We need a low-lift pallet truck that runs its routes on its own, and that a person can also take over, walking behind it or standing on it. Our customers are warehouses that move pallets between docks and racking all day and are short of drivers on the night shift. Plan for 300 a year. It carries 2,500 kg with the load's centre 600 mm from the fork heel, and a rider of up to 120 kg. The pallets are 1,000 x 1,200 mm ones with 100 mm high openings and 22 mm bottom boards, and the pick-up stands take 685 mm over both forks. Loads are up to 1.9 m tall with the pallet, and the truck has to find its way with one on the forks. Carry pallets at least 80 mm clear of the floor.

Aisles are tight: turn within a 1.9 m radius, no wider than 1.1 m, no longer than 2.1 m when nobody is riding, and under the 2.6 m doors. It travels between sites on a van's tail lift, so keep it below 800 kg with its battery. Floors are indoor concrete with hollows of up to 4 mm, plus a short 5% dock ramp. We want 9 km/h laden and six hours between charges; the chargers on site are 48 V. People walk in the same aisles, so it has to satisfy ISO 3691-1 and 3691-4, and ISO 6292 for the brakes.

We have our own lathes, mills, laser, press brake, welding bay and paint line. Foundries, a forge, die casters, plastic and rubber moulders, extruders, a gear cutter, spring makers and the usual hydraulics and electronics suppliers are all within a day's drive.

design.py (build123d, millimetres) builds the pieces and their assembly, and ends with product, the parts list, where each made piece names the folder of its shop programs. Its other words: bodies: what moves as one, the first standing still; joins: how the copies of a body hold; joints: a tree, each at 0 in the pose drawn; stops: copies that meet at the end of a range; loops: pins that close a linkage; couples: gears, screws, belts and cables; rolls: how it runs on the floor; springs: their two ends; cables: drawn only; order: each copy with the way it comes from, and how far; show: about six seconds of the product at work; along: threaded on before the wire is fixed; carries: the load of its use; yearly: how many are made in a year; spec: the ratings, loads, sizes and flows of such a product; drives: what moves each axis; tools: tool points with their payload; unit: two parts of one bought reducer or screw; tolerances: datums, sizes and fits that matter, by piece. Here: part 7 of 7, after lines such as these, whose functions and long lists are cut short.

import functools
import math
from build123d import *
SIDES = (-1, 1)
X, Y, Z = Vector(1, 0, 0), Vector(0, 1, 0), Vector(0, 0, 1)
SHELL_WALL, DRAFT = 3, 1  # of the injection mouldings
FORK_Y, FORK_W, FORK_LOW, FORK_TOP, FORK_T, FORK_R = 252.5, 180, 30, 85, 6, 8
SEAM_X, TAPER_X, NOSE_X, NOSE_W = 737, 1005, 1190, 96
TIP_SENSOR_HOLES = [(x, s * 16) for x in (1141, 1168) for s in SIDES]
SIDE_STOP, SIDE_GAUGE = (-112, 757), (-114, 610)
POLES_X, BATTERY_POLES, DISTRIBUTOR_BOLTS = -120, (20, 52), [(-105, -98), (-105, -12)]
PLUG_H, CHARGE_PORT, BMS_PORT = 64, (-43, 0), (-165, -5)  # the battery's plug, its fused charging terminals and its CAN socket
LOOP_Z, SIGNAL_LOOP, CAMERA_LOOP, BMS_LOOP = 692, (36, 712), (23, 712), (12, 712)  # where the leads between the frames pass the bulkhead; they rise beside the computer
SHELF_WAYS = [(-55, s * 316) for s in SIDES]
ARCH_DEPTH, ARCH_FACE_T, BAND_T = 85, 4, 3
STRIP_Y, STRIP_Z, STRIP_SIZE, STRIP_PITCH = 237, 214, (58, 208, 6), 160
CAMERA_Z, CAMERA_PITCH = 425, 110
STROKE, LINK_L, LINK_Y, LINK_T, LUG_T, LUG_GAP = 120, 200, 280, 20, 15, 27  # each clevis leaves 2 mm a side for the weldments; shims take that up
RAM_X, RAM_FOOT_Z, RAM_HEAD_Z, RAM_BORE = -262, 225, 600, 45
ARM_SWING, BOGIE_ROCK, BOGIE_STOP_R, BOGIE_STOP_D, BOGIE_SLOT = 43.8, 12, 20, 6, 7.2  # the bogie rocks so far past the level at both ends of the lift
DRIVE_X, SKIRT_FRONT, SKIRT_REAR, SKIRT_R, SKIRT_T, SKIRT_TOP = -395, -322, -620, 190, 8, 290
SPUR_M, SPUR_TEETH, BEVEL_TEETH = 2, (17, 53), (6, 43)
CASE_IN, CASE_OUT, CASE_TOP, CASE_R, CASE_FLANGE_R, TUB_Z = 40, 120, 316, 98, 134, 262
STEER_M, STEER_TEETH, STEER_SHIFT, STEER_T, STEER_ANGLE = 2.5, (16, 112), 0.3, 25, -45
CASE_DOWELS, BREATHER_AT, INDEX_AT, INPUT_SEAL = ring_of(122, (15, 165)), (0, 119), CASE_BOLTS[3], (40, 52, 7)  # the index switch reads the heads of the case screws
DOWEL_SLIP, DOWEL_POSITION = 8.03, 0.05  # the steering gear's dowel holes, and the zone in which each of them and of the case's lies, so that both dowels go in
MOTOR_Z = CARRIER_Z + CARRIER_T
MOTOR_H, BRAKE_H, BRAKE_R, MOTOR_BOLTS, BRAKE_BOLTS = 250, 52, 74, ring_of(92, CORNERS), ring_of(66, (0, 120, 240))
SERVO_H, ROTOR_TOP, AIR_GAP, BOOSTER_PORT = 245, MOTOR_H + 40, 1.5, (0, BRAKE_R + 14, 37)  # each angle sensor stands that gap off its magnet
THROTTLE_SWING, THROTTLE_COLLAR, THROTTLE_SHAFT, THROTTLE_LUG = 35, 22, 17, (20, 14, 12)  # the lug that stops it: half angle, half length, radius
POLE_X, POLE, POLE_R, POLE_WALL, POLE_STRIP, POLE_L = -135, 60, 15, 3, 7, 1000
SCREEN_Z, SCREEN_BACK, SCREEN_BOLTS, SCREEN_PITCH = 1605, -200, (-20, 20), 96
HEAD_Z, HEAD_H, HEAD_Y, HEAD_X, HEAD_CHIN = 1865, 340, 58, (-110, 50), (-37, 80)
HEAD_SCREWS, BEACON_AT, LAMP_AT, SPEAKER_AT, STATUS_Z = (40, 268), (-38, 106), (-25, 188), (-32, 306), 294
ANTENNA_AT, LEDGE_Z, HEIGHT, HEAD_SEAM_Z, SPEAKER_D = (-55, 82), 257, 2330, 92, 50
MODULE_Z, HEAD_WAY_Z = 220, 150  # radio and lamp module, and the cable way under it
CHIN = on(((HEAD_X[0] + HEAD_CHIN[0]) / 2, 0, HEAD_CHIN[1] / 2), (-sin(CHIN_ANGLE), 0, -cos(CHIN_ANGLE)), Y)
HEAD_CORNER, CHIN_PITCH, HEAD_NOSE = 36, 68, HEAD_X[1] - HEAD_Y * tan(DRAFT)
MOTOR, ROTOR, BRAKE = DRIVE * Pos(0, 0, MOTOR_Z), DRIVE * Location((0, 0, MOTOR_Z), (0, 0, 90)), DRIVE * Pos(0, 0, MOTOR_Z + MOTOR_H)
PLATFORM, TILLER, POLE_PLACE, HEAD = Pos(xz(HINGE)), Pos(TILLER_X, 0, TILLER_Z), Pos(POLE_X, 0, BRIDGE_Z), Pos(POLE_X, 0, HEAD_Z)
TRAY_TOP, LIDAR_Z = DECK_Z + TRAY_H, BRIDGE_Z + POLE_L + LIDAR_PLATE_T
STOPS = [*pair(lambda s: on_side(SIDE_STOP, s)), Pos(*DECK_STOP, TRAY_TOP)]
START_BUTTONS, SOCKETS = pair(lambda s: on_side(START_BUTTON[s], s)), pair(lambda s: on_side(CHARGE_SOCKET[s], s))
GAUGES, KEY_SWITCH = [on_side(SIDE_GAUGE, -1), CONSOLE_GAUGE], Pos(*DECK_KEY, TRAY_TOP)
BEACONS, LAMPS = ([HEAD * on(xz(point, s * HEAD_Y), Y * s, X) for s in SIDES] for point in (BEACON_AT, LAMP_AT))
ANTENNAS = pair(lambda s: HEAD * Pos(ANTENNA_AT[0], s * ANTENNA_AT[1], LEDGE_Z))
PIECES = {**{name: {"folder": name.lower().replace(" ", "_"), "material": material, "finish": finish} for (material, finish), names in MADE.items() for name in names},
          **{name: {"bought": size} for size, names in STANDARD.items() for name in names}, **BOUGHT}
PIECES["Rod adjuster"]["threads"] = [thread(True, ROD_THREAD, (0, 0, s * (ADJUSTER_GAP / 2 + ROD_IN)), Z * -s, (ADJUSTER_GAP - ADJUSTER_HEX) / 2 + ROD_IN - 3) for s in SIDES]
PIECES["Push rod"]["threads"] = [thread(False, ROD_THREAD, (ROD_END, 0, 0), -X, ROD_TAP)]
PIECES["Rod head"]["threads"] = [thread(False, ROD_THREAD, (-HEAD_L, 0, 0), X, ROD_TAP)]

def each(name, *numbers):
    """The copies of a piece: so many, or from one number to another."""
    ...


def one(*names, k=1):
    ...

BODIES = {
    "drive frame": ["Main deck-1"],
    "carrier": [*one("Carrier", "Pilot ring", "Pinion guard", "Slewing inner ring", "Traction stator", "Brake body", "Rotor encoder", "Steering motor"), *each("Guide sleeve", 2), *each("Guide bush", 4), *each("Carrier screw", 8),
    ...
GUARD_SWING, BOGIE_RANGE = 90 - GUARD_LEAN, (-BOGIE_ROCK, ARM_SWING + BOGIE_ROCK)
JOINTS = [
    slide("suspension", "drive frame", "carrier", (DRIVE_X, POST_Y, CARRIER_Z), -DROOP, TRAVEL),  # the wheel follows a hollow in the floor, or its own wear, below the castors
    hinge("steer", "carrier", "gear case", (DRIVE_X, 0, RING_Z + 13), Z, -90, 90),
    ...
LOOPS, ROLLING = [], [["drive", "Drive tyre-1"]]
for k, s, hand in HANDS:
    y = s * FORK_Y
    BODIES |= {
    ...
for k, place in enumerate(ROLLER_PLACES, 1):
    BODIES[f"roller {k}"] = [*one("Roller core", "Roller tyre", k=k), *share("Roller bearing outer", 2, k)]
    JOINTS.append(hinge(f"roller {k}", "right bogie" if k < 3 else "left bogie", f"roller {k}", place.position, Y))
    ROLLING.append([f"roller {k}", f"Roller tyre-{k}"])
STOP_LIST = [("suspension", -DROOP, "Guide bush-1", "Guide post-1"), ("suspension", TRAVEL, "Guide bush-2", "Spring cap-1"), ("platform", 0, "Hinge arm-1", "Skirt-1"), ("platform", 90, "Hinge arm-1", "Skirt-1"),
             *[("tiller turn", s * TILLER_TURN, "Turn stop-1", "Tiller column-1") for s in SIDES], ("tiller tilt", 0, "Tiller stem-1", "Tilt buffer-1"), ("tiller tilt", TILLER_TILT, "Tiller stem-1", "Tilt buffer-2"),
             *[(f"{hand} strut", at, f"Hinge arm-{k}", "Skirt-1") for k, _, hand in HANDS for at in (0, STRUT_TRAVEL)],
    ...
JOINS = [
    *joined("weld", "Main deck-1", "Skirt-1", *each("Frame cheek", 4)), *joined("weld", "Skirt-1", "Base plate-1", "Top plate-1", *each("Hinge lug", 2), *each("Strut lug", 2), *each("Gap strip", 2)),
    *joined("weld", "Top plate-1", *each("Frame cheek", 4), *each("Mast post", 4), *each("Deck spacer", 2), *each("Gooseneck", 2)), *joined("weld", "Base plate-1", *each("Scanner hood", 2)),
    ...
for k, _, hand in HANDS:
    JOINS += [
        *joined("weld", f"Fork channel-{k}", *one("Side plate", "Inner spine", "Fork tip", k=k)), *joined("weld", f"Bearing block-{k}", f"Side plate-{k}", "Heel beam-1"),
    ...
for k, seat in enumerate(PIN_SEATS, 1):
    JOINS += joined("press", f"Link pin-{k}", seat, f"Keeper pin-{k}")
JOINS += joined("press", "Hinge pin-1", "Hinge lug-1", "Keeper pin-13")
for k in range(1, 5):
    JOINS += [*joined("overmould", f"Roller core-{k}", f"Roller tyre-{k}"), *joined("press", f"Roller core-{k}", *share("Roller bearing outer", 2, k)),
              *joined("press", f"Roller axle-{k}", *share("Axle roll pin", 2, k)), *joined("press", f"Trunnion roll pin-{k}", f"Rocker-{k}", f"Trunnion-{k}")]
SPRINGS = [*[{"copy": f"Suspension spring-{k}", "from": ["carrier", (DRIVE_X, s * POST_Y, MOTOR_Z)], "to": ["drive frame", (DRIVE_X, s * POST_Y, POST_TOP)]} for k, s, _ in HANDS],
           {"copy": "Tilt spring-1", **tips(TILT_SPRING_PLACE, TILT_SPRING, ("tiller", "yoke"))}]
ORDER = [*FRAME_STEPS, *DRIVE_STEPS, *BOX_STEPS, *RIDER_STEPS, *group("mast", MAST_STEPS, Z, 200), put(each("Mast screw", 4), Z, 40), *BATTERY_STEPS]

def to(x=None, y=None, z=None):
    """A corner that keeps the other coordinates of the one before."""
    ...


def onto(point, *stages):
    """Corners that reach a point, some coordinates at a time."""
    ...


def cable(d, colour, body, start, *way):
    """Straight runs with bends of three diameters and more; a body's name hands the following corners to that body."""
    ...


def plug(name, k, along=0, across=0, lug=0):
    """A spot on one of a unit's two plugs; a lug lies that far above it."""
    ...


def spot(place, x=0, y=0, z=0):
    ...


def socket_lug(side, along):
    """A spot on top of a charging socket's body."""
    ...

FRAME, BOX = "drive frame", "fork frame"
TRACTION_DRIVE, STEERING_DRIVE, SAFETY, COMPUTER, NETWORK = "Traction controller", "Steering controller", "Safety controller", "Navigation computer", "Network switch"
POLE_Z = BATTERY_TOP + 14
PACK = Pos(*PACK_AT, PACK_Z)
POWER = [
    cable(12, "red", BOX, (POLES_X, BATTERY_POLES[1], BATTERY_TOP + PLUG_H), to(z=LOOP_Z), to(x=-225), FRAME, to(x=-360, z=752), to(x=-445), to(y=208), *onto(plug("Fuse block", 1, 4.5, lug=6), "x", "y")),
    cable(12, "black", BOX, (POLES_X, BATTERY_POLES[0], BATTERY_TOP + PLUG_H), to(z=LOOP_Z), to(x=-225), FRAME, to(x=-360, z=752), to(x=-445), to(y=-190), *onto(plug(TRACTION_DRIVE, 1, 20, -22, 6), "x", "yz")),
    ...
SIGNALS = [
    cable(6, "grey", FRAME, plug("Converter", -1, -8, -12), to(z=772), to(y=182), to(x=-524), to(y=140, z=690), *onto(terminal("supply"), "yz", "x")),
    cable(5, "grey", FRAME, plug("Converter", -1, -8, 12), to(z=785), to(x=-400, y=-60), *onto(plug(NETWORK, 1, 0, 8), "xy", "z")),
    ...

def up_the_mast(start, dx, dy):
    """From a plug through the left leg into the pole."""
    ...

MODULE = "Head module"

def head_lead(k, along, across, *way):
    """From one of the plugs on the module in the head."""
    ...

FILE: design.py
MAST = [
    cable(7, "black", FRAME, *up_the_mast(plug(COMPUTER, 1, 12, 18), -4, -3), to(z=1300), (POLE_X, 0, 1400), to(z=SCREEN_Z), to(x=SCREEN_BACK)),
    cable(6, "blue", FRAME, *up_the_mast(plug(COMPUTER, 1, 0, 18), 4, -3), to(z=1200), (POLE_X + 10, -8, 1300), to(z=HEAD_Z + 200), (POLE_X, 0, LIDAR_Z)),
    cable(6, "black", FRAME, *up_the_mast(plug(COMPUTER, 1, -12, 18), 0, 4), to(z=1200), (POLE_X + 6, 9, 1300), to(z=1700), (POLE_X, 0, 1800), to(z=HEAD_Z + HEAD_WAY_Z), to(x=POLE_X - 84), *onto(plug(MODULE, -1, -6), "z", "x")),
    head_lead(-1, 4, 0, to(y=14, z=HEAD_Z + 170), spot(HEAD * CHIN, z=-25), spot(HEAD * CHIN)),
    *[lead for k, s in enumerate(SIDES) for lead in (
        head_lead(-1, 0, s * 8, to(y=s * 30), spot(BEACONS[k], -12, 0, -32), spot(BEACONS[k], -6, 0, -14)),
        head_lead(-1, 8, s * 8, to(y=s * 33), spot(LAMPS[k], -14, 0, -24), spot(LAMPS[k], -6, 0, -14)),
        head_lead(1, -6, s * 8, to(y=s * 32), spot(HEAD, ANTENNA_AT[0], s * 40, LEDGE_Z - 24), to(y=s * 64), spot(ANTENNAS[k], 0, -s * 6, -17)),
        head_lead(1, 6, s * 8, spot(HEAD, -60, s * 38, STATUS_Z - 12), spot(HEAD, HEAD_X[1] - HEAD_CORNER - 4, s * 38, STATUS_Z), to(y=s * HEAD_Y)))],
    head_lead(1, 8, 0, spot(HEAD, -60, -20, SPEAKER_AT[1]), spot(HEAD, SPEAKER_AT[0] - 8, SHELL_WALL + 12 - HEAD_Y, SPEAKER_AT[1])),
]


def box_lead(d, x, s, *way):
    """From the signal distributor toward one side."""
    return cable(d, "grey", BOX, (POLES_X + x, -55 + 20 * s, POLE_Z), to(z=POLE_Z + 20), *way)


FORK_LEADS = [
    cable(9, "grey", BOX, (POLES_X, -30, POLE_Z), to(z=SIGNAL_LOOP[1]), to(x=-175, y=SIGNAL_LOOP[0]), to(x=-225), FRAME, to(x=-350, z=766), to(x=-400), to(y=-120), *onto(plug(SAFETY, -1, -8, 15), "xy", "z")),
    cable(5, "blue", BOX, (-11.5, 0, CAMERA_Z + 4), to(z=POLE_Z + 90), to(x=-90, y=CAMERA_LOOP[0], z=CAMERA_LOOP[1]), to(x=-225), FRAME, to(x=-350, z=772), *onto(plug(NETWORK, -1, 0, -8), "xy", "z")),
    cable(5, "purple", BOX, (*BMS_PORT, POLE_Z), *onto((0, *BMS_LOOP), "yz"), to(x=-225), FRAME, to(x=-340, z=752), *onto(plug(COMPUTER, 1, -12, -14), "xy", "z")),
    cable(4, "purple", BOX, (BMS_PORT[0], BMS_PORT[1] - 5, POLE_Z), *onto(spot(GAUGES[0]), "z"), to(x=SIDE_GAUGE[0], y=-280), *onto(spot(GAUGES[0], z=-14), "y")),
    *[lead for k, s in enumerate(SIDES) for lead in (
        cable(4, "yellow", BOX, (POLES_X + 8, -55 + 20 * s, POLE_Z), *onto(spot(STOPS[k], z=-28), "z", "xy")),
        box_lead(4, -25, s, to(y=s * 312), *onto(spot(START_BUTTONS[k], z=-11), "xz", "y")),
        box_lead(4, 36, s, *onto(socket_lug(s, 32), "xy", "z")),
        box_lead(4, 55, s, to(x=-40, y=s * 250), (*SHELF_WAYS[k], POLE_Z + 20), to(z=222), to(x=-52, y=s * 295, z=192), to(z=73), to(x=10), to(x=80, y=s * (FORK_Y + 52)), to(x=SEAM_X + 2),
                 to(x=SEAM_X + 32, y=s * (FORK_Y + 67.5)), to(x=1030),
                 to(x=1064, y=s * (FORK_Y + 28), z=70), to(x=TIP_SENSOR_HOLES[0][0] - 13, y=s * FORK_Y)),
        box_lead(4, 45, s, to(x=-12.6, y=s * STRIP_Y), to(z=STRIP_Z + 50), to(x=ARCH_DEPTH)))],
]
HOSES = [cable(13, "black", FRAME, spot(PACK, 50, -51), to(z=RAM_FOOT_Z + 70), "left barrel", to(x=RAM_X, y=205), to(y=LINK_Y - 42)),
         cable(13, "black", FRAME, spot(PACK, 50, -60, 10), to(y=40), to(z=RAM_FOOT_Z + 70), to(y=-110), "right barrel", to(x=RAM_X, y=-205), to(y=42 - LINK_Y)),
         cable(8, "black", FRAME, spot(PACK, -62, -10, 45), to(x=-455), to(z=MOTOR_Z + MOTOR_H + BOOSTER_PORT[2], y=135), "carrier", to(x=DRIVE_X), spot(BRAKE, *BOOSTER_PORT))]
CABLES = [*POWER, *SIGNALS, *MAST, *FORK_LEADS, *HOSES]


def plain(value):
    """Vectors as lists of numbers."""
    if isinstance(value, dict):
        return {name: plain(item) for name, item in value.items()}
    return [plain(item) for item in value] if isinstance(value, (list, tuple, Vector)) else value


PAYLOAD, LOAD_CENTRE = 2500, 600
SPUR_RATIO, BEVEL_RATIO, STEER_RATIO = (b / a for a, b in (SPUR_TEETH, BEVEL_TEETH, STEER_TEETH))
RAM_AREA = math.pi * RAM_BORE**2 / 4
LIFTED, LOWERED = ({"lift": STROKE * k, "right bogie": ARM_SWING * k, "left bogie": ARM_SWING * k} for k in (1, 0))

product = plain({
    "name": "Dual-mode autonomous pallet truck",
    "yearly": 300,
    "pieces": PIECES,
    "bodies": BODIES,
    "joins": JOINS,
    "joints": JOINTS,
    "stops": [{"joint": joint, "at": at, "between": between} for joint, at, *between in STOP_LIST],
    "loops": LOOPS,
    "couples": [{"follows": "steering pinion", "drive": "steer", "ratio": -STEER_RATIO, "between": ["Steering pinion-1", "Steering gear-1"]},
                {"follows": "bevel pinion", "drive": "drive", "ratio": BEVEL_RATIO, "between": ["Bevel pinion-1", "Crown wheel-1"], "unit": True},
                {"follows": "traction rotor", "drive": "bevel pinion", "ratio": -SPUR_RATIO, "between": ["Motor pinion-1", "Spur wheel-1"]}],
    "rolls": {"along": X, "wheels": ROLLING, "driven_by": "drive"},
    # The drive wheel carries 5.7 kN empty, and still 4.4 kN with 10 mm off its tread; a shim comes out from over each castor for every 2 mm of wear.
    # Laden, the drive frame sinks 10 of its 15 mm on the suspension and the castors' own springs, which are not drawn, and the drive wheel carries 10.2 kN, 11.2 with a rider
    "springs": SPRINGS,

    # The traction motor has its rated torque up to 6.3 km/h and its 2.5 kW beyond, to 9 km/h laden and 10 empty.
    # The lift's pressure boosts the brake with the load: 0.19 g empty with a rider, where the rollers would lift at 0.24 g, and 17 to 18% of the weight laden; ISO 6292 asks 16.7% at 9 km/h.
    # Laden and forks first the tyre slides first, at 15.6% with a friction of 0.6, or 13.6% with the pallet against the arch; that way the controller allows 7 km/h, for which 13% are asked.
    "drives": [{"joint": "drive", "by": one("Traction stator", "Traction rotor"), "rated": 170, "peak": 500, "speed": 1270, "brake": True, "with": "steer"},  # 8 and 24 Nm x 22.3 x 0.95
               {"joint": "steer", "by": one("Steering motor", "Steering output"), "rated": 225, "peak": 360, "speed": 90, "brake": True},  # 2.4 Nm x 105 x 0.9; the current limit keeps the peak to what key and teeth bear
               *[{"joint": joint, "by": one("Cylinder barrel", "Cylinder ram", k=k), "rated": round(RAM_AREA * 11, -2), "peak": round(RAM_AREA * 11.5, -2), "speed": 62,  # 110 and 115 bar
                  "brake": True}  # it is the pack's check valve that holds the load
                 for k, joint in ((1, "lift"), (2, "left lift"))]],
    "tools": [{"on": "Fork channel-1", "at": (LOAD_CENTRE, 0, FORK_TOP), "payload_kg": PAYLOAD}],
    "carries": [{"on": each("Fork channel", 2), "newtons": PAYLOAD * 9.81}, {"on": ["Mat-1"], "newtons": 1200}],
    # 48 V: battery, 100 A steady and 250 A peak, through its own fuse, the battery plug, the 250 A fuse and the main contactor; 12 mm leads (35 mm2).
    #   the lid pulls off by hand, and pulling the plug under it makes the whole truck dead
    #   key inputs of both motor controllers: 4 mm leads behind the 10 A fuse and the key switch. They feed the logic and precharge the link capacitors;
    #     the main contactor closes only when its mirror contact reads open and both controllers report 90% of the battery's voltage
    #   charge sockets, 100 A: 8 mm leads to the battery's fused charging port, which stays dead until a socket's pilot contact is made; the pilots also bar travel
    #   traction motor, 60 A and 180 A peak: traction controller, three 9 mm leads; its brake (0.8 A) and the encoder's first channel: the same controller, 5 mm cables
    #   steering motor, 18 A and 55 A peak: steering controller, 10 mm hybrid cable, which also feeds its brake (0.3 A); 6 mm leads from the main contactor through the 40 A steering fuse, and from the negative stud
    #   pump motor, 105 A at 15% duty: the pack's own contactor, behind the main contactor, 10 mm leads (25 mm2)
    # 24 V, 12 A: converter behind the 10 A fuse and the key switch, so that nothing is fed with the key out; 5 and 6 mm two-core cables to computer, safety controller, network switch and control board
    #   main and pump contactor coils, lowering solenoid and horn: low-side switches of the control board, 4 mm cables
    #   lidar, screen and head module: computer, three cables up the pole; obstacle camera, lamps, status lights, speaker and antennas: head module
    #   Ethernet, blue: computer, safety controller and pallet camera, at the network switch; the camera has a loop of its own between the frames
    #   CAN, purple: both motor controllers, control board, safety controller, computer, the battery's BMS, both gauges, and the throttle's module with rockers, horn and mode buttons;
    #     by hand the truck runs without the computer
    #   safety controller, yellow: scanners, touch edge, deck stop button, reset, belly switch, tiller tilt and turn sensors, switch mat, platform open and folded, both guard switches,
    #     forks raised and lowered, the second channels of the traction and steering encoders, the steering index switch, and the main contactor's mirror contact
    #   side stop and start buttons, charge pilots, tip sensors and load strips: signal distributor, then one 9 mm loop to the safety controller; the stop contacts are wired straight through
    # A stop is of category 1 (IEC 60204-1): the pump stops, and the traction motor brakes on a ramp of 0.17 g, which the safety controller watches, while the steering stays live.
    #   At rest, or at once if the ramp is missed or the supply fails, both controllers lose their torque, the contactor drops, and the springs of both brakes close;
    #   the steering's brake then holds the wheel with 315 Nm against the traction brake's 32. No fan is fitted.
    # ISO 3691-1: by hand it drives only with the tiller between 8 and 52 degrees, and brakes in both end zones; the belly switch stops it, then reverses it.
    #   With the platform open it needs a rider on the mat, and over 6 km/h both guards raised. It drives itself only with the tiller upright, the platform folded and the guards down,
    #   and drive end first; forks first only at a creep, while a safe signal tells that the place is closed to people.
    "cables": CABLES,
    "order": ORDER,
    "tolerances": {name: {"features": [{"at": (x, y, z), "size": "H7", "position": DOWEL_POSITION} for x, y in CASE_DOWELS]} for name, z in (("Steering gear", STEER_T / 2), ("Gear case", CASE_TOP - 5))},
    "show": [{"move": {"drive": 300}, "seconds": 1.2}, {"move": LIFTED, "seconds": 1.4}, {"move": {"drive": 0}, "seconds": 1},
             {"move": {"steer": 50, "tiller turn": 50, "tiller tilt": 35, "throttle": THROTTLE_SWING, "right guard": GUARD_SWING, "left guard": GUARD_SWING}, "seconds": 1},
             {"move": {"steer": -50, "tiller turn": -50, "throttle": -THROTTLE_SWING}, "seconds": 0.9},
             {"move": {**LOWERED, "steer": 0, "tiller turn": 0, "tiller tilt": 0, "throttle": 0, "right guard": 0, "left guard": 0, "platform": 90}, "seconds": 1.3}],
    "spec": {"size": [2310, 960, HEIGHT], "grams": 720000, "volts": 48, "run_hours": 6},
})
